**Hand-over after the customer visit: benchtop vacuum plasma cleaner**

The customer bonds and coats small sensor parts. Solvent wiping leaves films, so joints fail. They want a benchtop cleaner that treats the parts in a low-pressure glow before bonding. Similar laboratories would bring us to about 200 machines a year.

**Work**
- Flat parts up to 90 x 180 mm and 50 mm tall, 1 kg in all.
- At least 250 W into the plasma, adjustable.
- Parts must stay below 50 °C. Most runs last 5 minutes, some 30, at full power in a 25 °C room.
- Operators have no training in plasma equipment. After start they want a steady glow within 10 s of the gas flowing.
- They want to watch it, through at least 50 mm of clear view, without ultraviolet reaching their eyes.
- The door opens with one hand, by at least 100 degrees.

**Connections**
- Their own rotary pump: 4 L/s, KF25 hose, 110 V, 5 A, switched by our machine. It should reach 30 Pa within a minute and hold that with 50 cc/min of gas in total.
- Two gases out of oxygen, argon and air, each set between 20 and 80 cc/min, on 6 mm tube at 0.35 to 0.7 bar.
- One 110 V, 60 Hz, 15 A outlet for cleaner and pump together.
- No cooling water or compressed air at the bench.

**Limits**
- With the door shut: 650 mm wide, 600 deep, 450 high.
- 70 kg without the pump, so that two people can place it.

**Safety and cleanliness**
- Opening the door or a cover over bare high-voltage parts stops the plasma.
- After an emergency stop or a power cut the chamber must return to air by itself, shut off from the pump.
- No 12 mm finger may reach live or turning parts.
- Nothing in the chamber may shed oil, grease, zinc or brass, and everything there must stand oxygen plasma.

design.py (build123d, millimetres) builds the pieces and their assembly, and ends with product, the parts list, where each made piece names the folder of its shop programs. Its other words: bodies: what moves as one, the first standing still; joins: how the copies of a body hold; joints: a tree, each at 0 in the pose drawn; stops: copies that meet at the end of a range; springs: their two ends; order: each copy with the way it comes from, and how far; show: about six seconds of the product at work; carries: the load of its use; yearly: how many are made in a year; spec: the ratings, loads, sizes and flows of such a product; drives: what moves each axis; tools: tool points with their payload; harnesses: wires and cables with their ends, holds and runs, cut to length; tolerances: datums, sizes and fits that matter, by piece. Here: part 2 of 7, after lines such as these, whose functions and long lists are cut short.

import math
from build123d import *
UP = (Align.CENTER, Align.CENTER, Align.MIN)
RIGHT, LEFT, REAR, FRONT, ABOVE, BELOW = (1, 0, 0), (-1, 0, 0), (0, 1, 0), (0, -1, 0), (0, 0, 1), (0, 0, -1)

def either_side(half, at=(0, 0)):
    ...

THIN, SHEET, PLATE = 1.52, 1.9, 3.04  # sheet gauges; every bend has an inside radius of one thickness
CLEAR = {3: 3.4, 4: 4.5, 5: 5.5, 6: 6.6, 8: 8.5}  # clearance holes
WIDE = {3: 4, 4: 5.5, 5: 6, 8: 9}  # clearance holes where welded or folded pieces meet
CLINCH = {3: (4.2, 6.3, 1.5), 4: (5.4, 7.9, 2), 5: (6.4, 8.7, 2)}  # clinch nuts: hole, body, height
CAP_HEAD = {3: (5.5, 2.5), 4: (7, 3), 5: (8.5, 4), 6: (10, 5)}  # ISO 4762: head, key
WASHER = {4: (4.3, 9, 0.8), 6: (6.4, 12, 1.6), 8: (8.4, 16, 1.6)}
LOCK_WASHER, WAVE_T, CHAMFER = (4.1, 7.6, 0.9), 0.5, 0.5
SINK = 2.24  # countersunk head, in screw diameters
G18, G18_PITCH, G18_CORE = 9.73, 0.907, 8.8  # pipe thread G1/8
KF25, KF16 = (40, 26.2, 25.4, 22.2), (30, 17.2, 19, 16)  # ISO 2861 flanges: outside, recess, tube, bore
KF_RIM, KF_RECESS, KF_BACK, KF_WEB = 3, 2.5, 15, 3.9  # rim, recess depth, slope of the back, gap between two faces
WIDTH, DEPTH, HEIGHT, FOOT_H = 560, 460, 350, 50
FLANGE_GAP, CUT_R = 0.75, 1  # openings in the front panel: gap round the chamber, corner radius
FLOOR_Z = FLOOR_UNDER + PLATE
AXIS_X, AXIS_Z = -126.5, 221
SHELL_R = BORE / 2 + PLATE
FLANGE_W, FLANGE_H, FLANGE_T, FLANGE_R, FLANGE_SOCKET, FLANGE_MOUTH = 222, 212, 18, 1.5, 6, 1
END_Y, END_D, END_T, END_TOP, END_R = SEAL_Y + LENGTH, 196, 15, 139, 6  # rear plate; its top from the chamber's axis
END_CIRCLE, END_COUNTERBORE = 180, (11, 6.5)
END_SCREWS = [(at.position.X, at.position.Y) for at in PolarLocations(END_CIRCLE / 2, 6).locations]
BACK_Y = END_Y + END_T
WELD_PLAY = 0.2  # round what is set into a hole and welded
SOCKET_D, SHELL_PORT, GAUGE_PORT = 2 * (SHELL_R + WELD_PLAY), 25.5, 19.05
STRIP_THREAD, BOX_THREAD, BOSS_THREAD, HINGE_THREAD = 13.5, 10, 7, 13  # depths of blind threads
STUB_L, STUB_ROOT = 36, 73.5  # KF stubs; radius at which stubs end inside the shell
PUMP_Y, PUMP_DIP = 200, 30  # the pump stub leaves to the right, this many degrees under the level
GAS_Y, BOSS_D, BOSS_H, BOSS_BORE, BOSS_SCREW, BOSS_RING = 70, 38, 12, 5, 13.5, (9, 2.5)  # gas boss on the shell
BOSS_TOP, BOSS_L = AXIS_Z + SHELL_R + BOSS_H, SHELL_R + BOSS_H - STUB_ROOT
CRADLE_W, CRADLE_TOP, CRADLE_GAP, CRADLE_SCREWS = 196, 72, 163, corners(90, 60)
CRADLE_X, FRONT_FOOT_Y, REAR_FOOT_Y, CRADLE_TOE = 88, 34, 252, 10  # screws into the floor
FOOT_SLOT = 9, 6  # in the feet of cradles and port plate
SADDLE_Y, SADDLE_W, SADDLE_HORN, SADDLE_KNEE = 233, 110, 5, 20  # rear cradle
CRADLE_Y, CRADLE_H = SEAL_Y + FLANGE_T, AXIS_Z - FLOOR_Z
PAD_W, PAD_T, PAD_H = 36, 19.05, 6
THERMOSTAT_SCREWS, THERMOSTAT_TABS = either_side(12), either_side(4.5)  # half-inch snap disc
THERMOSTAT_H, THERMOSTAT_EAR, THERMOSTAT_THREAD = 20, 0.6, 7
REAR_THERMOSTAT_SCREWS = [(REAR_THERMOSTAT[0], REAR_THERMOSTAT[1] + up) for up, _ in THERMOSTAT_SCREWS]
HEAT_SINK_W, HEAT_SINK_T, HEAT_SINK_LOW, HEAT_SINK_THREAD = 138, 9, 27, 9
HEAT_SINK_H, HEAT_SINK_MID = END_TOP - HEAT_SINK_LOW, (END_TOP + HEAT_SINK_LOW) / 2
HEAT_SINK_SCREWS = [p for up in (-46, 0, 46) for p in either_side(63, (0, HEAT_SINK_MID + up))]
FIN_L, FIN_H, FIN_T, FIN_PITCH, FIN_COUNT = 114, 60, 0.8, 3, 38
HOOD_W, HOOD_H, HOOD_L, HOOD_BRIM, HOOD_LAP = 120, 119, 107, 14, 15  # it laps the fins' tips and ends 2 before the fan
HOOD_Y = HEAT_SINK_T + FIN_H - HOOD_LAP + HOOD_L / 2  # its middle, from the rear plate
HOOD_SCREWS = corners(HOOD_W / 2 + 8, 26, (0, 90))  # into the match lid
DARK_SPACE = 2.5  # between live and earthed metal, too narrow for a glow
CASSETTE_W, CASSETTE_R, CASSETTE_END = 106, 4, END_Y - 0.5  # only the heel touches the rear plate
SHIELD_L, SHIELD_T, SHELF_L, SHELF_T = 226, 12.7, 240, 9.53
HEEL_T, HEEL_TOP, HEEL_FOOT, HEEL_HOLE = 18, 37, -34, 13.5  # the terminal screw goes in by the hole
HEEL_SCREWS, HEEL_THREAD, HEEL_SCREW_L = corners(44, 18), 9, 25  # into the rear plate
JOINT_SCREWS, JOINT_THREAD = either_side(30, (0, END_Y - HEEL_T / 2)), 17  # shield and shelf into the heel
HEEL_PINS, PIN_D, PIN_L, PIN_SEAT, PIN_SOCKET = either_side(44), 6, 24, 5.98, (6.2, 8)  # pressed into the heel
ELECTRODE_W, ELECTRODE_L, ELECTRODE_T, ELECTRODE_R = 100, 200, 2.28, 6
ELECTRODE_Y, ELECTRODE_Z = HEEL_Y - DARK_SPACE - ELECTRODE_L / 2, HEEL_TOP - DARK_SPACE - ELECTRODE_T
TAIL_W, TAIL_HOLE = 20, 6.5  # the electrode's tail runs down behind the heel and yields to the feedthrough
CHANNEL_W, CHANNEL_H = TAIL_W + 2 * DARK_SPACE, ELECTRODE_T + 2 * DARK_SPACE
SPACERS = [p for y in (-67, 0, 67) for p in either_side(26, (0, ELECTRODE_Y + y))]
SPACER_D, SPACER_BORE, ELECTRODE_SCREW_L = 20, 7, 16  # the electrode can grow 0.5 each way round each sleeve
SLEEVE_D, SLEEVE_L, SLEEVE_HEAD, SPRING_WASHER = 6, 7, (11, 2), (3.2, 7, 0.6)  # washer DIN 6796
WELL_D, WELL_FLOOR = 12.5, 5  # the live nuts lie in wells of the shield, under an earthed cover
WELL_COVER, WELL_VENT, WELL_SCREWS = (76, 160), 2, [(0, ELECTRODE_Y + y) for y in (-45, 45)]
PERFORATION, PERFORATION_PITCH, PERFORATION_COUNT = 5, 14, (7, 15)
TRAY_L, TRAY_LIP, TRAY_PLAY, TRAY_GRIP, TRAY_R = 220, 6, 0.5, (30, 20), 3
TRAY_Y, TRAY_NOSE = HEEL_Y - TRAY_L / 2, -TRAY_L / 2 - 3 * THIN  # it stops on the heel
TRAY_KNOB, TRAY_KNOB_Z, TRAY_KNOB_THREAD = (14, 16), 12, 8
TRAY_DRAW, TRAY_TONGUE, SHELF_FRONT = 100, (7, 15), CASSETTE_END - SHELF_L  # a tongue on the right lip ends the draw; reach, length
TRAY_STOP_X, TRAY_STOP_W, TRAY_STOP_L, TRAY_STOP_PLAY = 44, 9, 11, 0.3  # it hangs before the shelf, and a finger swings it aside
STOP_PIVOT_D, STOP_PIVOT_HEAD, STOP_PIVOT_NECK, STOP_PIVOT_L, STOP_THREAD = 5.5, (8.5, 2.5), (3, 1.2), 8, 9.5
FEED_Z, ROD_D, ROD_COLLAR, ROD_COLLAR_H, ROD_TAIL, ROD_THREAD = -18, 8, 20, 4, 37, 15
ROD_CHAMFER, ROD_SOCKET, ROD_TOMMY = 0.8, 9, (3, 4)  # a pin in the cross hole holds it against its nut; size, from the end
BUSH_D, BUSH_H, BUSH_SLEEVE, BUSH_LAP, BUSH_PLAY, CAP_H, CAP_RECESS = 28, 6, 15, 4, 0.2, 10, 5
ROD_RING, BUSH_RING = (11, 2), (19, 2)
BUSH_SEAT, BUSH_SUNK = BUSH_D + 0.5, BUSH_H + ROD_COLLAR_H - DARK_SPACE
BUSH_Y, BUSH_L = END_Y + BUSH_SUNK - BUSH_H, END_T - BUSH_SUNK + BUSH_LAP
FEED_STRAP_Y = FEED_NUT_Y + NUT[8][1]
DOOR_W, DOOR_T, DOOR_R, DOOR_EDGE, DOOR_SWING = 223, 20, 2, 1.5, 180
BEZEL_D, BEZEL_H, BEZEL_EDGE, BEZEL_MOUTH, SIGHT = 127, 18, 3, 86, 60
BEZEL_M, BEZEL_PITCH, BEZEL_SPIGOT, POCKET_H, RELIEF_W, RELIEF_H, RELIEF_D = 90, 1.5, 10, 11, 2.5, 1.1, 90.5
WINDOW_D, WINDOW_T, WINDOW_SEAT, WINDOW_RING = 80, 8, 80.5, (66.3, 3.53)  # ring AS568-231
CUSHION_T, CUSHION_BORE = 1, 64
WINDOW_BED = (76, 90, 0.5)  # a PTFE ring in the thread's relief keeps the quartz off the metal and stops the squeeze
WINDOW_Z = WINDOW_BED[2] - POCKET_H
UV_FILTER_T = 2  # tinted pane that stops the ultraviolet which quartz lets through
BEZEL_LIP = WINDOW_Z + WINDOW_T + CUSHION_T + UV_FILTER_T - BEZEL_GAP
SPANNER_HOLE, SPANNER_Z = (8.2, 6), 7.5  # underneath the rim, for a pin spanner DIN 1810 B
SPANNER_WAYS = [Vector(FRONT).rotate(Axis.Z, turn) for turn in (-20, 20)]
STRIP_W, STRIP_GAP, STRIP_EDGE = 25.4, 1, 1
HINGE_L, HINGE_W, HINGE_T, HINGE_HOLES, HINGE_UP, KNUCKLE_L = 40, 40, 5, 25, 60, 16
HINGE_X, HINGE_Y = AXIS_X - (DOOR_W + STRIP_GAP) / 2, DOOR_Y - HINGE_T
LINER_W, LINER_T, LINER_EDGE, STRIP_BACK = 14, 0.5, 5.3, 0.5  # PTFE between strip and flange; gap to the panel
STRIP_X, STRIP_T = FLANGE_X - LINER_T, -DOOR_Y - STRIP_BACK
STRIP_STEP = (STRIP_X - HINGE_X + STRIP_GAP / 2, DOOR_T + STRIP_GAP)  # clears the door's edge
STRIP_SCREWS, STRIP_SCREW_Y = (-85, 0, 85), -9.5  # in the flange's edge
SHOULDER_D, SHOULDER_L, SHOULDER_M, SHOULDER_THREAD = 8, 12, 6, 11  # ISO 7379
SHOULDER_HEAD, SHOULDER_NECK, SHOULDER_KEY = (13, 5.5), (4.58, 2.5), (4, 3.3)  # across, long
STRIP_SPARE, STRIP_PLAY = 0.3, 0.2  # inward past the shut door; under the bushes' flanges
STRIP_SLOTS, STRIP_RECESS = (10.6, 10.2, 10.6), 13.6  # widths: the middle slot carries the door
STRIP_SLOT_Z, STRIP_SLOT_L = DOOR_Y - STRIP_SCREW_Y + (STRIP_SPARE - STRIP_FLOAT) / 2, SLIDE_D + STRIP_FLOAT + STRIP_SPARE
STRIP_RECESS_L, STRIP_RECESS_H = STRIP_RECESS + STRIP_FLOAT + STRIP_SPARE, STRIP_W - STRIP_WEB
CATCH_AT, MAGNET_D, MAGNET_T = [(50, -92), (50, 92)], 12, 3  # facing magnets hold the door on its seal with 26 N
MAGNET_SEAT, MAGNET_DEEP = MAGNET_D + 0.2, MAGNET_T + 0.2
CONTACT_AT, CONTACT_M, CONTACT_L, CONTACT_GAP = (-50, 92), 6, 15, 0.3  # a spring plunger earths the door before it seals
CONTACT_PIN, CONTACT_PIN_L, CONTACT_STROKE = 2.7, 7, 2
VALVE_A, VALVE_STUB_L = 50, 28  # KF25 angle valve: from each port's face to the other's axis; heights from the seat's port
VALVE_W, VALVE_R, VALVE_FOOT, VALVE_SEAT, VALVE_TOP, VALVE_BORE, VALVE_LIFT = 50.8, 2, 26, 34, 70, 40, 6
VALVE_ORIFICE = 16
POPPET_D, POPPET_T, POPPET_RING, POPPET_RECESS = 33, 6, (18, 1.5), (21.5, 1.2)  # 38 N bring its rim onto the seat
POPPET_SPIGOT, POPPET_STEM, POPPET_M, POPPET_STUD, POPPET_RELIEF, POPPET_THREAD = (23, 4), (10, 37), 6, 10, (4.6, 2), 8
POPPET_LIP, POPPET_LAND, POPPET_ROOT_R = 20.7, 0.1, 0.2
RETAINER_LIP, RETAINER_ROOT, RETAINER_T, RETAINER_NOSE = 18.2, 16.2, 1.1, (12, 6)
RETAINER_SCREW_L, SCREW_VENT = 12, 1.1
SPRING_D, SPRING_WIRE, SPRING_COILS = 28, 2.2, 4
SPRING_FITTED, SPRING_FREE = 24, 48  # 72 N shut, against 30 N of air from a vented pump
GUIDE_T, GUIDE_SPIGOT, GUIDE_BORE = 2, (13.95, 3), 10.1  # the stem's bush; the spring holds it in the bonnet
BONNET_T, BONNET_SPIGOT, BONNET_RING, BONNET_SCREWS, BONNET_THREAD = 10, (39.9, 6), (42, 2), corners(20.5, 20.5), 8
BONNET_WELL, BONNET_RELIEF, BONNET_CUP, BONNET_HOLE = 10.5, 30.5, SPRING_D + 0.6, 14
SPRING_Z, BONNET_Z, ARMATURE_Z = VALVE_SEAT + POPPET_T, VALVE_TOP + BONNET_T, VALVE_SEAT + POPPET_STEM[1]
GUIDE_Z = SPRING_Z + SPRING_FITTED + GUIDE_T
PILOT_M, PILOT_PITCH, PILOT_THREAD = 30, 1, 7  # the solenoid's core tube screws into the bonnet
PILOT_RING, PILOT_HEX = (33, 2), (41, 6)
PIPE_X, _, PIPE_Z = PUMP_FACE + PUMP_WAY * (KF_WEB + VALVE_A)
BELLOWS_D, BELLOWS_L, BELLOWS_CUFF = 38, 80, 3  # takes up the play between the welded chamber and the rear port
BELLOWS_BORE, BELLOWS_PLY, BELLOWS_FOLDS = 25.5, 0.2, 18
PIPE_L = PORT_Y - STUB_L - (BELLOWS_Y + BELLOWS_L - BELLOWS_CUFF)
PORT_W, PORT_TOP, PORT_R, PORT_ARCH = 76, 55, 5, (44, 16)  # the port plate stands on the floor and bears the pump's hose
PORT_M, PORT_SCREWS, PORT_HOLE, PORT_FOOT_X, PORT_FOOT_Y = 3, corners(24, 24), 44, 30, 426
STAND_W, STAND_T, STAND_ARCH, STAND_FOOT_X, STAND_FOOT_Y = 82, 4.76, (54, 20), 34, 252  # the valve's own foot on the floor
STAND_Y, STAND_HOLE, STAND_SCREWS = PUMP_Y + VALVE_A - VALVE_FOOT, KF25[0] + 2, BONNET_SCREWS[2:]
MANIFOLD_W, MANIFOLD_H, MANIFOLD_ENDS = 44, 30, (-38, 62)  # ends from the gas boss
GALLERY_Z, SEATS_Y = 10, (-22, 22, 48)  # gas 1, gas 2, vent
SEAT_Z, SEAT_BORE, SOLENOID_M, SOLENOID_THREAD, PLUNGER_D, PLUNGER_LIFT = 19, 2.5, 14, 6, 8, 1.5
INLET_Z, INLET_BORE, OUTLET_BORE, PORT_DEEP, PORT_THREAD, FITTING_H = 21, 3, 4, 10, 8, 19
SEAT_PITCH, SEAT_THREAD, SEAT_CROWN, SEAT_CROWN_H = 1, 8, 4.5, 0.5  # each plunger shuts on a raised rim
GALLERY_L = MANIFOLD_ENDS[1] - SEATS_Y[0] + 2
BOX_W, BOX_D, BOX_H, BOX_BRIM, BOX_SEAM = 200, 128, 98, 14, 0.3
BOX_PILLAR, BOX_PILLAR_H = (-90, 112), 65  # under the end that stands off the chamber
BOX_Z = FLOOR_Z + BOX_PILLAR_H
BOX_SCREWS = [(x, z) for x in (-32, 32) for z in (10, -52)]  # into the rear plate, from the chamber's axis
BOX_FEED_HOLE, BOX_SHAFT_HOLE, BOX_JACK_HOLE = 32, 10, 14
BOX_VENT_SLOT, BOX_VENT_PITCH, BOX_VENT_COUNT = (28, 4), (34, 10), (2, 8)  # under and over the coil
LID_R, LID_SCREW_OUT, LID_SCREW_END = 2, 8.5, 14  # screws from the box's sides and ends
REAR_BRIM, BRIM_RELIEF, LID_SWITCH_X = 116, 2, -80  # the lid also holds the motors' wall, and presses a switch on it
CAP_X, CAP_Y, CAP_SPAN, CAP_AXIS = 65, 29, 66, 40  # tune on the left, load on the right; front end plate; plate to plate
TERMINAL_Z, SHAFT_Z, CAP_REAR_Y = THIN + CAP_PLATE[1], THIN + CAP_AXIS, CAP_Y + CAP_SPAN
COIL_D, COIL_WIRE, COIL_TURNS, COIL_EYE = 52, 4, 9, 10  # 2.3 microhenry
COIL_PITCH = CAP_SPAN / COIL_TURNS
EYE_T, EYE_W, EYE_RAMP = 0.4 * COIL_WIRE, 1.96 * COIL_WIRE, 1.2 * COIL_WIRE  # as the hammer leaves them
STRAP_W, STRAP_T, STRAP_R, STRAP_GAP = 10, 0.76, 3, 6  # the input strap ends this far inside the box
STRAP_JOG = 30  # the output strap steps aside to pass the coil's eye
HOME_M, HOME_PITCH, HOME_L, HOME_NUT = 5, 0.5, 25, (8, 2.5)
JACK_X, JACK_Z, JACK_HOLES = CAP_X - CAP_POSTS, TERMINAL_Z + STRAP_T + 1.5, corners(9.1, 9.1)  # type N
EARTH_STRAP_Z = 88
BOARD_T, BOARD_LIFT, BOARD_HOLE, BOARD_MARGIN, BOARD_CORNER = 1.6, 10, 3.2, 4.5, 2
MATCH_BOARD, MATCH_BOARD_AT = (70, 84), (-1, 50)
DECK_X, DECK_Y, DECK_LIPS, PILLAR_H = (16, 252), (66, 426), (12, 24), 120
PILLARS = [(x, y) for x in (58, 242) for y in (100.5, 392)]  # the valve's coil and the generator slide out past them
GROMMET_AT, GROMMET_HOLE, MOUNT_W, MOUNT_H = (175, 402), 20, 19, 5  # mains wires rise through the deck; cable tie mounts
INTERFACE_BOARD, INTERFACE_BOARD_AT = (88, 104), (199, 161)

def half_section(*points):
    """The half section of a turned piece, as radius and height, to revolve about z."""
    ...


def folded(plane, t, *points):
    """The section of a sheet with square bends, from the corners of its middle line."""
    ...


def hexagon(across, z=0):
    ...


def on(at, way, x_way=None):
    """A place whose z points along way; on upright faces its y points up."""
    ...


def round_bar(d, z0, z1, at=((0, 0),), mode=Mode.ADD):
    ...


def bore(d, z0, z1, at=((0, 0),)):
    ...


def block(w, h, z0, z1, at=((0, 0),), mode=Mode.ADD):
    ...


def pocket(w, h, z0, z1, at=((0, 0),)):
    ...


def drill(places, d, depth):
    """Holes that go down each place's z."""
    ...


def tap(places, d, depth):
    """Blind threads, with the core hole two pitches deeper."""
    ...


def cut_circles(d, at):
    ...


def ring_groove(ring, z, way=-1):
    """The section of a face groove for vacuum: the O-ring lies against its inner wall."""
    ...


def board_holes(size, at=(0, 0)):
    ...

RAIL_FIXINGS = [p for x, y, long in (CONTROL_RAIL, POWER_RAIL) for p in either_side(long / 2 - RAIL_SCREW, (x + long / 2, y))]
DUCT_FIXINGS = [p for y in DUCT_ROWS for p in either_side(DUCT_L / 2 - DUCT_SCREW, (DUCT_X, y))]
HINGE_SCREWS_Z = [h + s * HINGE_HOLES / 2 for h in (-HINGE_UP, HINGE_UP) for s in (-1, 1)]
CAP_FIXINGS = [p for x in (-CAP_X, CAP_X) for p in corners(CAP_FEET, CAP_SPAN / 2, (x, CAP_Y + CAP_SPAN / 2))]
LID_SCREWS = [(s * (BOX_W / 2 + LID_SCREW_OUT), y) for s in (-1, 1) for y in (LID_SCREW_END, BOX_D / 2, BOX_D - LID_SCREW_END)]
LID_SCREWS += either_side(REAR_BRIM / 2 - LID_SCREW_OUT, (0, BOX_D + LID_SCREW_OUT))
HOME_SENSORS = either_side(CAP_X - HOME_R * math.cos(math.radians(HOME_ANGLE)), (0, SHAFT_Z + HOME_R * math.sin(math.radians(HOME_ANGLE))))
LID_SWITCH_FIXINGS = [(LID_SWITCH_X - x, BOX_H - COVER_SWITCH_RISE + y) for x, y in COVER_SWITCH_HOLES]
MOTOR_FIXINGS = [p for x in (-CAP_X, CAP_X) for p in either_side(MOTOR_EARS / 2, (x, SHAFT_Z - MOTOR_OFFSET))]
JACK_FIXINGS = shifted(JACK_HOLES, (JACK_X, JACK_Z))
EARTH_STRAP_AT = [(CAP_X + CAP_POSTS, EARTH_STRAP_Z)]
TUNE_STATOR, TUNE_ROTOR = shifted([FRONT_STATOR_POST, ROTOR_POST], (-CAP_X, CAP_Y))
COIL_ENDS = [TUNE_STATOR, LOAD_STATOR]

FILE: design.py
def rear_plate_outline():
    with BuildSketch() as outline:
        Circle(END_D / 2)
        Rectangle(END_D, END_TOP, align=(Align.CENTER, Align.MIN))
        fillet(outline.vertices().group_by(Axis.Y)[-1], END_R)
    return outline.sketch


def make_rear_plate():
    """Shuts the chamber, and leads the cassette's heat from the heel up to the heat sink. The face in the chamber is z = 0."""
    def back(points):
        return [on((x, y, -END_T), BELOW) for x, y in points]

    with BuildPart() as plate:
        extrude(rear_plate_outline(), amount=-END_T)
        bore(BUSH_SLEEVE, -END_T, 0, [(0, FEED_Z)])
        drill([(0, FEED_Z)], BUSH_SEAT, BUSH_SUNK)
        bore(CLEAR[6], -END_T, 0, END_SCREWS)
        drill(back(END_SCREWS), *END_COUNTERBORE)
        tap(back(BOX_SCREWS), 5, BOX_THREAD)
        tap(back(HEAT_SINK_SCREWS), 4, HEAT_SINK_THREAD)
        tap(back(REAR_THERMOSTAT_SCREWS), 3, THERMOSTAT_THREAD)
        tap(HEEL_SCREWS, 5, HEEL_THREAD)
        drill(HEEL_PINS, *PIN_SOCKET)
    return plate.part


def make_heat_sink():
    """Its base, z = 0, lies on the rear plate with thermal paste; y is the height from the chamber's axis."""
    fins = [(0, HEAT_SINK_LOW + FIN_T / 2 + k * FIN_PITCH) for k in range(FIN_COUNT)]
    with BuildPart() as sink:
        block(HEAT_SINK_W, HEAT_SINK_H, 0, HEAT_SINK_T, [(0, HEAT_SINK_MID)])
        block(FIN_L, FIN_T, HEAT_SINK_T, HEAT_SINK_T + FIN_H, fins)
        bore(CLEAR[4], 0, HEAT_SINK_T, HEAT_SINK_SCREWS)
    return sink.part


def make_sink_hood():
    """Its brims stand on the match lid, z = 0; y is the box's."""
    side, brim = (HOOD_W - THIN) / 2, HOOD_W / 2 + HOOD_BRIM
    wall = [(side, HOOD_H - THIN / 2), (side, THIN / 2), (brim, THIN / 2)]
    with BuildPart() as hood:
        extrude(folded(Plane.XZ.offset(-HOOD_Y), THIN, *[(-x, z) for x, z in wall[::-1]], *wall), amount=HOOD_L / 2, both=True)
        fillet(hood.edges().filter_by(Axis.Z).group_by(Axis.Z)[0], LID_R)
        bore(WIDE[3], 0, THIN, HOOD_SCREWS)
    return hood.part


def kf_section(size, long):
    """A KF flange with its face on z = 0 and its tube up to long."""
    outside, recess, tube, clear = (d / 2 for d in size)
    back = KF_RIM + (outside - tube) * math.tan(math.radians(KF_BACK))
    return half_section((clear, KF_RECESS), (recess, KF_RECESS), (recess, 0), (outside, 0), (outside, KF_RIM), (tube, back), (tube, long),
                        (clear, long))


def kf_stub(size, long):
    with BuildPart() as stub:
        revolve(kf_section(size, long), Axis.Z)
    return stub.part


def make_pump_stub():
    return kf_stub(KF25, STUB_L)


def make_gauge_stub():
    return kf_stub(KF16, STUB_L)


def make_gas_boss():
    """The manifold's seat is z = 0."""
    with BuildPart() as boss:
        round_bar(BOSS_D, -BOSS_H, 0)
        round_bar(KF25[2], -BOSS_L, -BOSS_H)
        chamfer(boss.edges().sort_by(Axis.Z)[0], CHAMFER)
        bore(BOSS_BORE, -BOSS_L, 0)
        revolve(ring_groove(BOSS_RING, 0), Axis.Z, mode=Mode.SUBTRACT)
        tap(either_side(BOSS_SCREW), 4, BOSS_THREAD)
    return boss.part


def make_thermostat_pad():
    """A saddle on the shell; its flat is z = 0."""
    with BuildPart() as pad:
        with BuildSketch(Plane.XZ):
            Rectangle(PAD_W, 2 * PAD_H, align=(Align.CENTER, Align.MAX))
            cut_circles(2 * SHELL_R, [(0, -SHELL_R - PAD_H)])
        extrude(amount=PAD_T / 2, both=True)
        drill(THERMOSTAT_SCREWS, 3, 2 * PAD_H)
    return pad.part


def cradle_angle(high, screw_y):
    """A cradle's web and foot; the origin lies on the chamber's axis, in the web's front face."""
    foot = PLATE / 2 - CRADLE_H
    with BuildPart() as angle:
        extrude(folded(Plane.YZ, PLATE, (PLATE / 2, high), (PLATE / 2, foot), (screw_y + CRADLE_TOE, foot)), amount=CRADLE_W / 2, both=True)
        with BuildSketch(Plane.XY.offset(-CRADLE_H)):
            with Locations(*either_side(CRADLE_X, (0, screw_y))):
                SlotOverall(*FOOT_SLOT, rotation=90)
        extrude(amount=PLATE, mode=Mode.SUBTRACT)
    return angle.part


def make_front_cradle():
    with BuildPart() as cradle:
        add(cradle_angle(CRADLE_TOP, FRONT_FOOT_Y - CRADLE_Y))
        with BuildSketch(Plane.XZ):
            Circle(CRADLE_GAP / 2)
            Rectangle(CRADLE_GAP, CRADLE_GAP, align=(Align.CENTER, Align.MIN))
            with Locations(*CRADLE_SCREWS):
                Circle(CLEAR[6] / 2)
        extrude(amount=-PLATE, mode=Mode.SUBTRACT)
    return cradle.part


def make_rear_cradle():
    horn, knee = -math.sqrt(SHELL_R ** 2 - (SADDLE_W / 2 - SADDLE_HORN) ** 2), SADDLE_KNEE - CRADLE_H
    with BuildPart() as cradle:
        add(cradle_angle(horn, REAR_FOOT_Y - SADDLE_Y))
        with BuildSketch(Plane.XZ):
            Polygon((SADDLE_W / 2, horn), (CRADLE_W / 2, knee), (CRADLE_W / 2, horn), align=None)
            Polygon((-SADDLE_W / 2, horn), (-CRADLE_W / 2, horn), (-CRADLE_W / 2, knee), align=None)
            Circle(SHELL_R)
        extrude(amount=PLATE, both=True, mode=Mode.SUBTRACT)
    return cradle.part


def make_pump_pipe():
    with BuildPart() as pipe:
        round_bar(KF25[2], 0, PIPE_L)
        bore(KF25[3], 0, PIPE_L)
    return pipe.part


def make_pump_bellows():
    return make_washer(BELLOWS_BORE, BELLOWS_D, BELLOWS_L)


def standing_plate(wide, top, t, arch, foot_x, screw):
    """A plate across the pump line, on two feet that are folded toward -z; the line's axis is z, the plate's back z = 0."""
    floor = FLOOR_Z - PIPE_Z
    foot, toe = floor + t / 2, screw - CRADLE_TOE
    with BuildPart() as plate:
        extrude(folded(Plane.YZ, t, (top, -t / 2), (foot, -t / 2), (foot, toe)), amount=wide / 2, both=True)
        fillet(plate.edges().filter_by(Axis.Z).group_by(Axis.Y)[-1] + plate.edges().filter_by(Axis.Y).group_by(Axis.Z)[0], PORT_R)
        with BuildSketch():
            with Locations((0, floor)):
                RectangleRounded(arch[0], 2 * arch[1], PORT_R)
        extrude(amount=toe, mode=Mode.SUBTRACT)
        with BuildSketch(Plane.XZ.offset(-floor)):
            with Locations(*either_side(foot_x, (0, screw))):
                SlotOverall(*FOOT_SLOT, rotation=90)
        extrude(amount=-t, mode=Mode.SUBTRACT)
    return plate.part


def make_port_plate():
    with BuildPart() as plate:
        add(standing_plate(PORT_W, PORT_TOP, PLATE, PORT_ARCH, PORT_FOOT_X, PORT_FOOT_Y - DEPTH + SHEET))
        bore(KF25[2] + WELD_PLAY, -PLATE, 0)
        bore(PORT_M, -PLATE, 0, PORT_SCREWS)
    return plate.part


def make_valve_stand():
    """Bears the valve's weight and the pull of the bellows; it is screwed to the body's two lower corners."""
    with BuildPart() as stand:
        add(standing_plate(STAND_W, 0, STAND_T, STAND_ARCH, STAND_FOOT_X, STAND_Y - STAND_FOOT_Y))
        bore(STAND_HOLE, -STAND_T, 0)
        with Locations(Rot(Z=180 - PUMP_DIP)):
            bore(WIDE[4], -STAND_T, 0, STAND_SCREWS)
    return stand.part


def make_valve_stub():
    return kf_stub(KF25, VALVE_STUB_L)


def make_vacuum_valve_body():
    """The pump lies under the seat; the port to the chamber looks to +x."""
    side = [on((VALVE_W / 2, 0, VALVE_A), RIGHT)]
    with BuildPart() as body:
        with BuildSketch(Plane.XY.offset(VALVE_FOOT)):
            RectangleRounded(VALVE_W, VALVE_W, VALVE_R)
        extrude(amount=VALVE_TOP - VALVE_FOOT)
        bore(VALVE_BORE, VALVE_SEAT, VALVE_TOP)
        bore(VALVE_ORIFICE, VALVE_FOOT, VALVE_SEAT)
        bore(SHELL_PORT, VALVE_FOOT, VALVE_STUB_L)
        drill(side, KF25[3], VALVE_W / 2)
        drill(side, SHELL_PORT, VALVE_W / 2 + VALVE_STUB_L - VALVE_A)
        tap([(x, y, VALVE_TOP) for x, y in BONNET_SCREWS], 4, BONNET_THREAD)
        tap([on((x, y, VALVE_FOOT), BELOW) for x, y in STAND_SCREWS], 4, BONNET_THREAD)
    return body.part


def make_vacuum_valve_poppet():
    """The face on the seat is z = 0."""
    (stem, shoulder), (neck, relief), (root, deep) = POPPET_STEM, POPPET_RELIEF, POPPET_RECESS
    with BuildPart() as poppet:
        round_bar(POPPET_D, 0, POPPET_T)
        round_bar(POPPET_SPIGOT[0], POPPET_T, POPPET_T + POPPET_SPIGOT[1])
        chamfer(poppet.edges().sort_by(Axis.Z)[-1], CHAMFER)
        round_bar(stem, POPPET_T, shoulder)
        round_bar(neck, shoulder, shoulder + relief)
        round_bar(POPPET_M, shoulder + relief, shoulder + POPPET_STUD)
        chamfer(poppet.edges().sort_by(Axis.Z)[-1], (POPPET_M - neck) / 2)
        with BuildSketch(Plane.XZ) as recess:
            Polygon((0, 0), (POPPET_LIP / 2, 0), (POPPET_LIP / 2, POPPET_LAND), (root / 2, deep), (0, deep), align=None)
            fillet(recess.vertices().sort_by(Axis.X)[-1], POPPET_ROOT_R)
        revolve(axis=Axis.Z, mode=Mode.SUBTRACT)
        tap([on((0, 0, deep), BELOW)], 4, POPPET_THREAD)
    return poppet.part


def make_seal_retainer():
    """The face on the poppet is z = 0."""
    nose, high = RETAINER_NOSE
    with BuildPart() as retainer:
        Cone(RETAINER_ROOT / 2, RETAINER_LIP / 2, (RETAINER_LIP - RETAINER_ROOT) / 2, align=UP)
        round_bar(RETAINER_LIP, (RETAINER_LIP - RETAINER_ROOT) / 2, RETAINER_T)
        round_bar(nose, RETAINER_T, high)
        chamfer(retainer.edges().sort_by(Axis.Z)[-1], CHAMFER)
        with Locations((0, 0, high)):
            CounterSinkHole(CLEAR[4] / 2, SINK * 4 / 2, counter_sink_angle=90)
    return retainer.part


def make_valve_spring():
    return make_washer(SPRING_D - 2 * SPRING_WIRE, SPRING_D, SPRING_FITTED)


def make_stem_guide():
    """The face on the bonnet is z = 0. It centres the spring, and screens the armature from the exhaust."""
    (nose, high), (spigot, long) = POPPET_SPIGOT, GUIDE_SPIGOT
    with BuildPart() as guide:
        round_bar(nose, -GUIDE_T - high, -GUIDE_T)
        chamfer(guide.edges().sort_by(Axis.Z)[0], CHAMFER)
        round_bar(SPRING_D, -GUIDE_T, 0)
        round_bar(spigot, 0, long)
        bore(GUIDE_BORE, -GUIDE_T - high, long)
    return guide.part


def make_valve_bonnet():
    """The face under the solenoid is z = 0."""
    end = -BONNET_T - BONNET_SPIGOT[1]
    with BuildPart() as bonnet:
        with BuildSketch():
            RectangleRounded(VALVE_W, VALVE_W, VALVE_R)
            cut_circles(CLEAR[4], BONNET_SCREWS)
        extrude(amount=-BONNET_T)
        round_bar(BONNET_SPIGOT[0], end, -BONNET_T)
        chamfer(bonnet.edges().sort_by(Axis.Z)[0], CHAMFER)
        bore(BONNET_HOLE, end, 0)
        bore(BONNET_CUP, end, GUIDE_Z - BONNET_Z)
        bore(PILOT_M, -BONNET_WELL, 0)
        bore(BONNET_RELIEF, -BONNET_WELL, RELIEF_W - BONNET_WELL)
        revolve(ring_groove(BONNET_RING, -BONNET_T, 1), Axis.Z, mode=Mode.SUBTRACT)
        revolve(ring_groove(PILOT_RING, 0), Axis.Z, mode=Mode.SUBTRACT)
    return bonnet.part


def make_gas_manifold():
    """The origin is the middle of its seat on the gas boss."""
    front, rear = MANIFOLD_ENDS
    inlets = [on((MANIFOLD_W / 2, y, INLET_Z), RIGHT) for y in SEATS_Y]
    tapping = on((0, rear, GALLERY_Z), REAR)
    seats = [(0, y) for y in SEATS_Y]
    with BuildPart() as manifold:
        block(MANIFOLD_W, rear - front, 0, MANIFOLD_H, [(0, (front + rear) / 2)])
        drill([tapping], G18_CORE, GALLERY_L)
        drill(inlets, G18_CORE, PORT_DEEP)
        drill([tapping, *inlets], G18, PORT_THREAD)
        drill(inlets, INLET_BORE, MANIFOLD_W / 2)
        bore(SOLENOID_M, MANIFOLD_H - SEAT_THREAD, MANIFOLD_H, seats)
        bore(SOLENOID_M - SEAT_PITCH, SEAT_Z - SEAT_CROWN_H, MANIFOLD_H, seats)
        round_bar(SEAT_CROWN, SEAT_Z - SEAT_CROWN_H, SEAT_Z, seats)
        bore(SEAT_BORE, GALLERY_Z, SEAT_Z, seats)
        bore(OUTLET_BORE, 0, GALLERY_Z)
        bore(CLEAR[4], 0, MANIFOLD_H, either_side(BOSS_SCREW))
    return manifold.part


# ======== Electrode cassette, tray and feedthrough

def cassette_plate(long, t):
    """Its underside is z = 0; y is the cabinet's."""
    with BuildPart() as plate:
        with BuildSketch():
            with Locations((0, CASSETTE_END - long / 2)):
                RectangleRounded(CASSETTE_W, long, CASSETTE_R)
            cut_circles(CLEAR[5], JOINT_SCREWS)
        extrude(amount=t)
    return plate.part


def make_shelf():
    with BuildPart() as shelf:
        add(cassette_plate(SHELF_L, SHELF_T))
        tap([on((TRAY_STOP_X, SHELF_FRONT, SHELF_T / 2), FRONT)], 4, STOP_THREAD)
    return shelf.part


def make_tray_stop():
    """Hangs from its pivot, the origin, and falls back into the tongue's way by its own weight."""
    with BuildPart() as stop:
        with BuildSketch():
            with Locations((0, -TRAY_STOP_L / 2)):
                SlotCenterToCenter(TRAY_STOP_L, TRAY_STOP_W, rotation=90)
            cut_circles(STOP_PIVOT_D + TRAY_STOP_PLAY, [(0, 0)])
        extrude(amount=PLATE)
    return stop.part


def make_tray_stop_pivot():
    """The shoulder's end is z = 0. It is drilled through, so that no air is trapped under its tip."""
    (head, high), (neck, relief), seat = STOP_PIVOT_HEAD, STOP_PIVOT_NECK, PLATE + TRAY_STOP_PLAY
    with BuildPart() as pivot:
        round_bar(4, -STOP_PIVOT_L, -relief)
        chamfer(pivot.edges().sort_by(Axis.Z)[0], CHAMFER)
        round_bar(neck, -relief, 0)
        round_bar(STOP_PIVOT_D, 0, seat)
        round_bar(head, seat, seat + high)
        bore(SCREW_VENT, -STOP_PIVOT_L, seat + high)
        pocket(head, 1, seat + high - 1.2, seat + high)  # slot
    return pivot.part


def make_electrode_shield():
    """Keeps the glow off the electrode's back, takes its heat to the heel, and leads the gas forward to the door."""
    with BuildPart() as shield:
        add(cassette_plate(SHIELD_L, SHIELD_T))
        bore(SPACER_BORE, 0, SHIELD_T, SPACERS)
        bore(WELL_D, WELL_FLOOR, SHIELD_T, SPACERS)
        bore(3, 0, SHIELD_T, WELL_SCREWS)
    return shield.part


def make_well_cover():
    with BuildPart() as cover:
        with BuildSketch():
            with Locations((0, ELECTRODE_Y)):
                RectangleRounded(*WELL_COVER, CASSETTE_R)
            cut_circles(WELL_VENT, SPACERS)
            cut_circles(CLEAR[3], WELL_SCREWS)
        extrude(amount=THIN)
    return cover.part


def make_cassette_heel():
    """The face on the rear plate is z = 0. The electrode's tail passes over the notch and down the channel."""
    with BuildPart() as heel:
        block(CASSETTE_W, HEEL_TOP - HEEL_FOOT, 0, HEEL_T, [(0, (HEEL_TOP + HEEL_FOOT) / 2)])
        with BuildSketch():
            SlotCenterPoint((0, HEEL_TOP), (0, FEED_Z), CHANNEL_W)
        extrude(amount=CHANNEL_H, mode=Mode.SUBTRACT)
        pocket(CHANNEL_W, 2 * CHANNEL_H, 0, HEEL_T, [(0, HEEL_TOP)])
        bore(HEEL_HOLE, 0, HEEL_T, [(0, FEED_Z)])
        bore(CLEAR[5], 0, HEEL_T, HEEL_SCREWS)
        bore(PIN_SEAT, 0, HEEL_T, HEEL_PINS)
        tap([on((x, y, HEEL_T / 2), way) for x, _ in JOINT_SCREWS for y, way in ((HEEL_TOP, REAR), (HEEL_FOOT, FRONT))], 5, JOINT_THREAD)
    return heel.part


def make_electrode():
    """The face toward the samples is z = 0; y is the cabinet's."""
    t, back, eye = ELECTRODE_T, END_Y - DARK_SPACE, FEED_Z - ELECTRODE_Z
    with BuildPart() as electrode:
        with BuildSketch():
            with Locations((0, ELECTRODE_Y)):
                RectangleRounded(ELECTRODE_W, ELECTRODE_L, ELECTRODE_R)
        extrude(amount=t)
        extrude(folded(Plane.YZ, t, (ELECTRODE_Y, t / 2), (back - t / 2, t / 2), (back - t / 2, eye)), amount=TAIL_W / 2, both=True)
        with Locations(on((0, back, eye), FRONT)):
            round_bar(TAIL_W, 0, t)
            bore(TAIL_HOLE, 0, t)
        with Locations(*[on((x, y, 0), BELOW) for x, y in SPACERS]):
            CounterSinkHole(CLEAR[3] / 2, SINK * 3 / 2, t, counter_sink_angle=90)
    return electrode.part


def make_electrode_spacer():
    """Sets the dark space, and passes the electrode's heat to the shield."""
    return make_washer(SPACER_BORE, SPACER_D, DARK_SPACE)


def flanged_bush(clear, d, long, flange):
    """The flange stands on z = 0, and the shank reaches long under it."""
    with BuildPart() as bush:
        round_bar(flange[0], 0, flange[1])
        round_bar(d, -long, 0)
        bore(clear, -long, flange[1])
    return bush.part


def make_electrode_sleeve():
    """Reaches through the shield into the spacer, so that ceramic lies all round the live screw."""
    return flanged_bush(CLEAR[3], SLEEVE_D, SLEEVE_L, SLEEVE_HEAD)


def make_sample_tray():
    """Its lips reach under the shelf, so that it stays level when drawn out; the tab for the knob stands up at the front."""
    side, low, (grip_w, grip_h) = CASSETTE_W / 2 + TRAY_PLAY + 1.5 * THIN, -SHELF_T - TRAY_PLAY - THIN / 2, TRAY_GRIP
    skirt = [(side, THIN / 2), (side, low), (side - TRAY_LIP, low)]
    with BuildPart() as tray:
        extrude(folded(Plane.XZ, THIN, *[(-x, z) for x, z in skirt[::-1]], *skirt), amount=TRAY_L / 2, both=True)
        fillet(tray.edges().filter_by(Axis.Z).group_by(Axis.Z)[0], TRAY_R)
        extrude(folded(Plane.YZ, THIN, (TRAY_NOSE, grip_h), (TRAY_NOSE, THIN / 2), (0, THIN / 2)), amount=grip_w / 2, both=True)
        fillet(tray.edges().filter_by(Axis.Y).group_by(Axis.Z)[-1], TRAY_R)
        drill([on((0, TRAY_NOSE + THIN / 2, TRAY_KNOB_Z), REAR)], CLEAR[4], THIN)
        reach, long = TRAY_TONGUE
        with BuildSketch(Plane.XY.offset(low - THIN / 2)):  # the tongue that meets the stop
            with Locations((side - TRAY_LIP - reach / 2 + CUT_R, SHELF_FRONT + TRAY_DRAW - TRAY_Y + long / 2)):
                RectangleRounded(reach + 2 * CUT_R, long, CUT_R)
        extrude(amount=THIN)
        with GridLocations(PERFORATION_PITCH, PERFORATION_PITCH, *PERFORATION_COUNT):
            bore(PERFORATION, 0, THIN)
    return tray.part


def make_tray_knob():
    across, long = TRAY_KNOB
    with BuildPart() as knob:
        revolve(half_section((0, 0), (0.35 * across, 0), (0.35 * across, long / 2), (across / 2, 0.7 * long), (across / 2, long),
                             (0, long)), Axis.Z)
        fillet(knob.edges().sort_by(Axis.Z)[-1], 2)
        bore(4, 0, TRAY_KNOB_THREAD)
    return knob.part


def make_feedthrough_rod():
    """The collar's seal face is z = 0; the electrode's tail is screwed to its other face."""
    with BuildPart() as rod:
        round_bar(ROD_D, -ROD_TAIL, 0)
        chamfer(rod.edges().sort_by(Axis.Z)[0], ROD_CHAMFER)
        round_bar(ROD_COLLAR, 0, ROD_COLLAR_H)
        tap([(0, 0, ROD_COLLAR_H)], 5, ROD_SOCKET)
        drill([on((0, ROD_D / 2, ROD_TOMMY[1] - ROD_TAIL), REAR)], ROD_TOMMY[0], ROD_D)
    return rod.part


def make_feedthrough_bush():
    """The face on the rear plate is z = 0."""
    with BuildPart() as bush:
        add(flanged_bush(ROD_D + BUSH_PLAY, BUSH_SLEEVE - BUSH_PLAY, BUSH_L, (BUSH_D, BUSH_H)))
        revolve(ring_groove(ROD_RING, BUSH_H), Axis.Z, mode=Mode.SUBTRACT)
        revolve(ring_groove(BUSH_RING, 0, 1), Axis.Z, mode=Mode.SUBTRACT)
    return bush.part


def make_feedthrough_cap():
    with BuildPart() as cap:
        round_bar(BUSH_D, 0, CAP_H)
        chamfer(cap.edges().sort_by(Axis.Z)[-1], 2 * CHAMFER)
        bore(ROD_D + BUSH_PLAY, 0, CAP_H)
        bore(BUSH_SLEEVE, 0, CAP_RECESS)
    return cap.part


# ======== Door

def make_door():
    """The front face is z = 0."""
    with BuildPart() as door:
        block(DOOR_W, DOOR_W, -DOOR_T, 0)
        fillet(door.edges().filter_by(Axis.Z), DOOR_R)
        chamfer(door.edges().group_by(Axis.Z)[-1], DOOR_EDGE)
        bore(SIGHT, -DOOR_T, 0)
        bore(BEZEL_M, -POCKET_H, 0)
        bore(RELIEF_D, -POCKET_H, RELIEF_W - POCKET_H)
        revolve(ring_groove(WINDOW_RING, WINDOW_Z), Axis.Z, mode=Mode.SUBTRACT)
        tap([(HINGE_X + HINGE_HOLES / 2 - AXIS_X, y) for y in HINGE_SCREWS_Z], 5, HINGE_THREAD)
        bore(MAGNET_SEAT, -DOOR_T, MAGNET_DEEP - DOOR_T, CATCH_AT)
    return door.part

def make_window_bezel():
    """Clamps the panes with 12 N m, its thread greased with PFPE, and is the door's grip; its shoulder is z = 0."""
    sight, mouth, thread, seat = SIGHT / 2, BEZEL_MOUTH / 2, BEZEL_M / 2, WINDOW_SEAT / 2
    with BuildPart() as bezel:
        revolve(half_section((sight, BEZEL_LIP), (seat, BEZEL_LIP), (seat, -BEZEL_SPIGOT),  # seat of the panes
                             (thread - RELIEF_H, -BEZEL_SPIGOT), (thread, RELIEF_H - BEZEL_SPIGOT),  # thread
                             (thread, -RELIEF_W), (thread - RELIEF_H, -RELIEF_W), (thread - RELIEF_H, 0),  # relief
                             (BEZEL_D / 2, 0), (BEZEL_D / 2, BEZEL_H), (mouth, BEZEL_H), (sight, BEZEL_H - mouth + sight)), Axis.Z)
        fillet(bezel.edges().filter_by(GeomType.CIRCLE).group_by(Axis.Z)[-1].sort_by(SortBy.RADIUS)[-1], BEZEL_EDGE)
        drill([on(way * BEZEL_D / 2 + (0, 0, SPANNER_Z), way) for way in SPANNER_WAYS], *SPANNER_HOLE)
    return bezel.part


def make_window():
    with BuildPart() as window:
        round_bar(WINDOW_D, 0, WINDOW_T)
    return window.part


def make_window_cushion():
    with BuildPart() as cushion:
        round_bar(WINDOW_D, 0, CUSHION_T)
        bore(CUSHION_BORE, 0, CUSHION_T)
    return cushion.part


def make_window_bed():
    return make_washer(*WINDOW_BED)


def make_uv_filter():
    with BuildPart() as pane:
        round_bar(WINDOW_D, 0, UV_FILTER_T)
    return pane.part


def make_hinge_strip():
    """The front face is z = 0, the face on the flange's edge x = 0."""
    outside = Plane.YZ.offset(-STRIP_W)
    with BuildPart() as strip:
        block(STRIP_W, FLANGE_H, -STRIP_T, 0, [(-STRIP_W / 2, 0)])
        pocket(2 * STRIP_STEP[0], FLANGE_H, -STRIP_STEP[1], 0)
        chamfer(strip.edges().group_by(Axis.Z)[-1], STRIP_EDGE)
        with BuildSketch(outside):
            with Locations(*[(y, STRIP_SLOT_Z) for y in STRIP_SCREWS]):
                SlotOverall(STRIP_RECESS_L, STRIP_RECESS, rotation=90)
        extrude(amount=STRIP_RECESS_H, mode=Mode.SUBTRACT)
        with BuildSketch(outside):
            for y, wide in zip(STRIP_SCREWS, STRIP_SLOTS):
                with Locations((y, STRIP_SLOT_Z)):
                    SlotOverall(STRIP_SLOT_L, wide, rotation=90)
        extrude(amount=STRIP_W, mode=Mode.SUBTRACT)
        tap([(HINGE_X - HINGE_HOLES / 2 - STRIP_X, y) for y in HINGE_SCREWS_Z], 5, HINGE_THREAD)
    return strip.part


def make_strip_liner():
    """Hangs on the three shoulders; its front edge lies toward +x."""
    with BuildPart() as liner:
        block(LINER_W, FLANGE_H, 0, LINER_T, [(LINER_EDGE - LINER_W / 2, 0)])
        bore(SHOULDER_D + STRIP_PLAY, 0, LINER_T, [(0, y) for y in STRIP_SCREWS])
    return liner.part


# ======== Matching network, control deck and boards

def make_match_box():
    """A pan with three brims for the lid; its front wall lies on the chamber's rear plate."""
    t, side, brim = THIN, (BOX_W - THIN) / 2, BOX_W / 2 + BOX_BRIM

    def front(points):
        return [on((x, 0, z + AXIS_Z - BOX_Z), FRONT) for x, z in points]

    def rear(points):
        return [on((x, BOX_D, z), REAR) for x, z in points]

    with BuildPart() as box:
        extrude(folded(Plane.XZ.offset(-BOX_D / 2), t, (-brim, BOX_H - t / 2), (-side, BOX_H - t / 2), (-side, t / 2), (side, t / 2),
                       (side, BOX_H - t / 2), (brim, BOX_H - t / 2)),
                amount=BOX_D / 2 - 2 * t - BOX_SEAM, both=True)
        extrude(folded(Plane.YZ, t, (t / 2, BOX_H), (t / 2, t / 2), (BOX_D - t / 2, t / 2), (BOX_D - t / 2, BOX_H)),
                amount=BOX_W / 2 - 2 * t - BOX_SEAM, both=True)
        pocket(REAR_BRIM + 2 * BRIM_RELIEF, 2 * t, BOX_H - 3 * t, BOX_H, [(0, BOX_D)])
        extrude(folded(Plane.YZ, t, (BOX_D - t / 2, BOX_H / 2), (BOX_D - t / 2, BOX_H - t / 2), (BOX_D + BOX_BRIM, BOX_H - t / 2)),
                amount=REAR_BRIM / 2, both=True)
        drill(front([(0, FEED_Z)]), BOX_FEED_HOLE, t)
        drill(front(BOX_SCREWS), CLEAR[5], t)
        drill(rear(either_side(CAP_X, (0, SHAFT_Z))), BOX_SHAFT_HOLE, t)
        drill(rear([(JACK_X, JACK_Z)]), BOX_JACK_HOLE, t)
        drill(rear(MOTOR_FIXINGS + JACK_FIXINGS + board_holes(MATCH_BOARD, MATCH_BOARD_AT)), CLINCH[3][0], t)
        drill(rear(EARTH_STRAP_AT), CLINCH[3][0], t)
        drill(rear(HOME_SENSORS), CLEAR[HOME_M], t)
        drill(rear(LID_SWITCH_FIXINGS), CLEAR[3], t)
        bore(CLEAR[3], 0, t, CAP_FIXINGS)
        bore(WIDE[4], 0, t, [BOX_PILLAR])
        bore(CLINCH[3][0], BOX_H - t, BOX_H, LID_SCREWS)
        extrude(coil_vents(), amount=t, mode=Mode.SUBTRACT)
    return box.part


def coil_vents():
    with BuildSketch() as vents:
        with Locations((0, BOX_D / 2)), GridLocations(*BOX_VENT_PITCH, *BOX_VENT_COUNT):
            SlotOverall(*BOX_VENT_SLOT)
    return vents.sketch


def make_match_lid():
    with BuildPart() as lid:
        with BuildSketch():
            with Locations((0, BOX_SEAM)):
                RectangleRounded(BOX_W + 2 * BOX_BRIM, BOX_D + BOX_BRIM, LID_R, align=(Align.CENTER, Align.MIN))
            with Locations((0, HOOD_Y)):  # floor of the hood
                RectangleRounded(HOOD_W + 2 * HOOD_BRIM, HOOD_L, LID_R)
            cut_circles(WIDE[3], LID_SCREWS)
            cut_circles(CLINCH[3][0], HOOD_SCREWS)
        extrude(amount=THIN)
        extrude(coil_vents(), amount=THIN, mode=Mode.SUBTRACT)
    return lid.part


def make_match_coil():
    """Wound about y. Both leads leave its top along x and end in hammered eyes; the origin lies between them, at their height."""
    r, wire, flat, ramp = COIL_D / 2, COIL_WIRE / 2, COIL_EYE / 2, COIL_EYE / 2 + EYE_RAMP
    start, axis = Vector(0, -CAP_SPAN / 2, 0), Vector(REAR)
    slope, blend = Vector(math.pi * COIL_D, COIL_PITCH, 0), Vector(-2 * COIL_WIRE, 0, 0)
    eyes = [Vector(x, y - CAP_Y - CAP_SPAN / 2, 0) for x, y in COIL_ENDS]
    necks = [eye + Vector(way) * ramp for eye, way in zip(eyes, (RIGHT, LEFT))]
    with BuildLine() as turn:
        Helix(COIL_PITCH, COIL_PITCH, r)
    with BuildPart() as coil:
        with BuildLine() as path:
            Line(necks[0], start + blend)
            Spline(start + blend, start, tangents=(RIGHT, slope))
            for k in range(COIL_TURNS):
                add(Plane(start + axis * (k * COIL_PITCH) - Vector(0, 0, r), x_dir=ABOVE, z_dir=axis) * turn.edge())
            Spline(-start, -start - blend, tangents=(slope, RIGHT))
            Line(-start - blend, necks[1])
        with BuildSketch(Plane(necks[0], x_dir=REAR, z_dir=RIGHT)):
            Circle(wire)
        sweep(path=path.wire())
        for eye, way in zip(eyes, (RIGHT, LEFT)):
            with BuildSketch(Plane(eye, x_dir=way, z_dir=Vector(way).cross(Vector(ABOVE)))):  # side view of the eye
                Polygon((-flat, -EYE_T / 2), (flat, -EYE_T / 2), (ramp, -wire),
                        (ramp, wire), (flat, EYE_T / 2), (-flat, EYE_T / 2), align=None)
            side = extrude(amount=COIL_WIRE, both=True, mode=Mode.PRIVATE)
            with BuildSketch(Plane(eye, x_dir=way, z_dir=ABOVE)):  # it spreads as it thins
                Polygon((-flat, 0), (ramp, 0), (ramp, EYE_W / 4), (flat, EYE_W / 2), (-flat, EYE_W / 2), align=None)
            add(side & revolve(axis=Axis(eye, way), mode=Mode.PRIVATE))
        bore(CLEAR[3], -wire, wire, [(eye.X, eye.Y) for eye in eyes])
    return coil.part


def make_output_strap():
    """From the tune capacitor's rotor post, the origin, forward past the coil's eye, then down and across to the feedthrough's stud."""
    x, y, z = -TUNE_ROTOR[0], FEED_STRAP_Y - BACK_Y - TUNE_ROTOR[1], AXIS_Z + FEED_Z - BOX_Z - TERMINAL_Z
    eye, half, slant = WASHER[8][1], STRAP_W / 2, (STRAP_JOG - CAP_SPAN) / 2
    mitre = half * math.tan(math.radians(45 / 2))
    left, right = ([(s * half, half), (s * half, slant - s * mitre), (s * half - STRAP_JOG, slant - STRAP_JOG - s * mitre),
                    (s * half - STRAP_JOG, -CAP_SPAN)] for s in (-1, 1))
    with BuildPart() as strap:
        with BuildSketch():
            Polygon(*left, *right[::-1], align=None)
        extrude(amount=STRAP_T)
        extrude(folded(Plane.YZ.offset(-STRAP_JOG), STRAP_T, (-CAP_SPAN, STRAP_T / 2), (y + STRAP_T / 2, STRAP_T / 2),
                       (y + STRAP_T / 2, z)), amount=half, both=True)
        with BuildSketch(Plane.XZ.offset(-y)):
            with Locations((x, z)):
                Rectangle(x + STRAP_JOG + half, eye, align=(Align.MAX, Align.CENTER))
                Circle(eye / 2)
            cut_circles(WIDE[ROD_D], [(x, z)])
        extrude(amount=-STRAP_T)
        bore(CLEAR[3], 0, STRAP_T)
    return strap.part


def make_input_strap():
    """From the load capacitor's stator terminal, the origin, to the pin of the RF jack."""
    long = BOX_D - CAP_REAR_Y - STRAP_GAP + STRAP_W / 2
    with BuildPart() as strap:
        with BuildSketch():
            with Locations((0, (long - STRAP_W) / 2)):
                RectangleRounded(STRAP_W, long, STRAP_R)
            cut_circles(CLEAR[3], [(0, 0)])
        extrude(amount=STRAP_T)
    return strap.part


def make_earth_strap():
    """From the load capacitor's rotor terminal, the origin, to the box's rear wall."""
    y, z = BOX_D - THIN - CAP_REAR_Y, EARTH_STRAP_Z - TERMINAL_Z
    with BuildPart() as strap:
        extrude(folded(Plane.YZ, STRAP_T, (-STRAP_W / 2, STRAP_T / 2), (y - STRAP_T / 2, STRAP_T / 2), (y - STRAP_T / 2, z + STRAP_W / 2)),
                amount=STRAP_W / 2, both=True)
        drill([on((0, 0, STRAP_T), ABOVE), on((0, y, z), REAR)], CLEAR[3], STRAP_T)
    return strap.part


def make_control_deck():
    """Its top face is z = 0; x and y are the cabinet's."""
    (left, right), (front, rear), t = DECK_X, DECK_Y, SHEET
    with BuildPart() as deck:
        extrude(folded(Plane.XZ.offset(-(front + rear) / 2), t, (left + t / 2, -DECK_LIPS[0]), (left + t / 2, -t / 2),
                       (right - t / 2, -t / 2), (right - t / 2, -DECK_LIPS[1])), amount=(rear - front) / 2, both=True)
        bore(WIDE[5], -t, 0, PILLARS)
        bore(GROMMET_HOLE, -t, 0, [GROMMET_AT])
        bore(CLINCH[4][0], -t, 0, RAIL_FIXINGS + DUCT_FIXINGS)
        bore(CLINCH[3][0], -t, 0, board_holes(INTERFACE_BOARD, INTERFACE_BOARD_AT))
    return deck.part


def circuit_board(size):
    with BuildPart() as board:
        with BuildSketch():
            RectangleRounded(*size, BOARD_CORNER)
            cut_circles(BOARD_HOLE, board_holes(size))
        extrude(amount=BOARD_T)
    return board.part


def make_match_board():
    return circuit_board(MATCH_BOARD)


def make_interface_board():
    return circuit_board(INTERFACE_BOARD)


# ======== Standard parts

def shank(d, long):
    """A screw's shank as the end of a half section."""
    return (d / 2, 0.12 * d - long), (0.38 * d, -long), (0, -long)


def make_cap_screw(d, long):
    head, key = CAP_HEAD[d]
    with BuildPart() as screw:
        revolve(half_section((0, d), (0.45 * head, d), (head / 2, 0.9 * d), (head / 2, 0), (d / 2, 0), *shank(d, long)), Axis.Z)
        extrude(hexagon(key, d), amount=-0.55 * d, mode=Mode.SUBTRACT)
    return screw.part


def make_button_screw(long):
    d, head, high, crown, rim, key = 5, 9.5, 2.75, 3.8, 0.4, 3  # ISO 7380
    with BuildPart() as screw:
        with BuildSketch(Plane.XZ):
            with BuildLine():
                side = Polyline((head / 2, rim), (head / 2, 0), (d / 2, 0), *shank(d, long), (0, high), (crown / 2, high))
                RadiusArc(side @ 1, side @ 0, d)
            make_face()
        revolve(axis=Axis.Z)
        extrude(hexagon(key, high), amount=-0.6 * high, mode=Mode.SUBTRACT)
    return screw.part


def make_pan_screw(d, long):
    head, high = {3: (5.6, 2.4), 4: (8, 3.1)}[d]
    with BuildPart() as screw:
        revolve(half_section((0, high), (head / 2, high), (head / 2, 0), (d / 2, 0), *shank(d, long)), Axis.Z)
        fillet(screw.edges().filter_by(GeomType.CIRCLE).sort_by(Axis.Z)[-1], 0.58 * high)
        pocket(d, 0.22 * d, 0.4 * high, high)
        pocket(0.22 * d, d, 0.4 * high, high)
    return screw.part


def make_sunk_screw(d, long):
    with BuildPart() as screw:
        revolve(half_section((0, 0), (SINK * d / 2, 0), (d / 2, (1 - SINK) * d / 2), *shank(d, long)), Axis.Z)
        extrude(hexagon({3: 2, 4: 2.5, 5: 3}[d]), amount=-0.44 * d, mode=Mode.SUBTRACT)
    return screw.part


def vented(plain):
    """A screw drilled through, so that no air is trapped under its tip."""
    with BuildPart() as screw:
        add(plain)
        Hole(SCREW_VENT / 2)
    return screw.part


def make_shoulder_screw():
    """The shoulder's end is z = 0."""
    (head, high), (neck, relief), (key, socket) = SHOULDER_HEAD, SHOULDER_NECK, SHOULDER_KEY
    with BuildPart() as screw:
        round_bar(SHOULDER_M, -SHOULDER_THREAD, -relief)
        round_bar(neck, -relief, 0)
        round_bar(SHOULDER_D, 0, SHOULDER_L)
        round_bar(head, SHOULDER_L, SHOULDER_L + high)
        chamfer(screw.edges().group_by(Axis.Z)[0] + screw.edges().group_by(Axis.Z)[-1], CHAMFER)
        extrude(hexagon(key, SHOULDER_L + high), amount=-socket, mode=Mode.SUBTRACT)
    return screw.part


def make_door_contact():
    """The face from which its pin stands out is z = 0."""
    with BuildPart() as sleeve:
        round_bar(CONTACT_M, -CONTACT_L, 0)
        chamfer(sleeve.edges().filter_by(GeomType.CIRCLE), CHAMFER)
        bore(CONTACT_PIN + 0.05, -CONTACT_PIN_L, 0)
        pocket(CONTACT_M, 1, -CONTACT_L, 1 - CONTACT_L)  # slot
    return sleeve.part


def make_door_contact_pin():
    with BuildPart() as pin:
        round_bar(CONTACT_PIN, -CONTACT_PIN_L, 0)
        fillet(pin.edges().sort_by(Axis.Z)[-1], 1)
    return pin.part
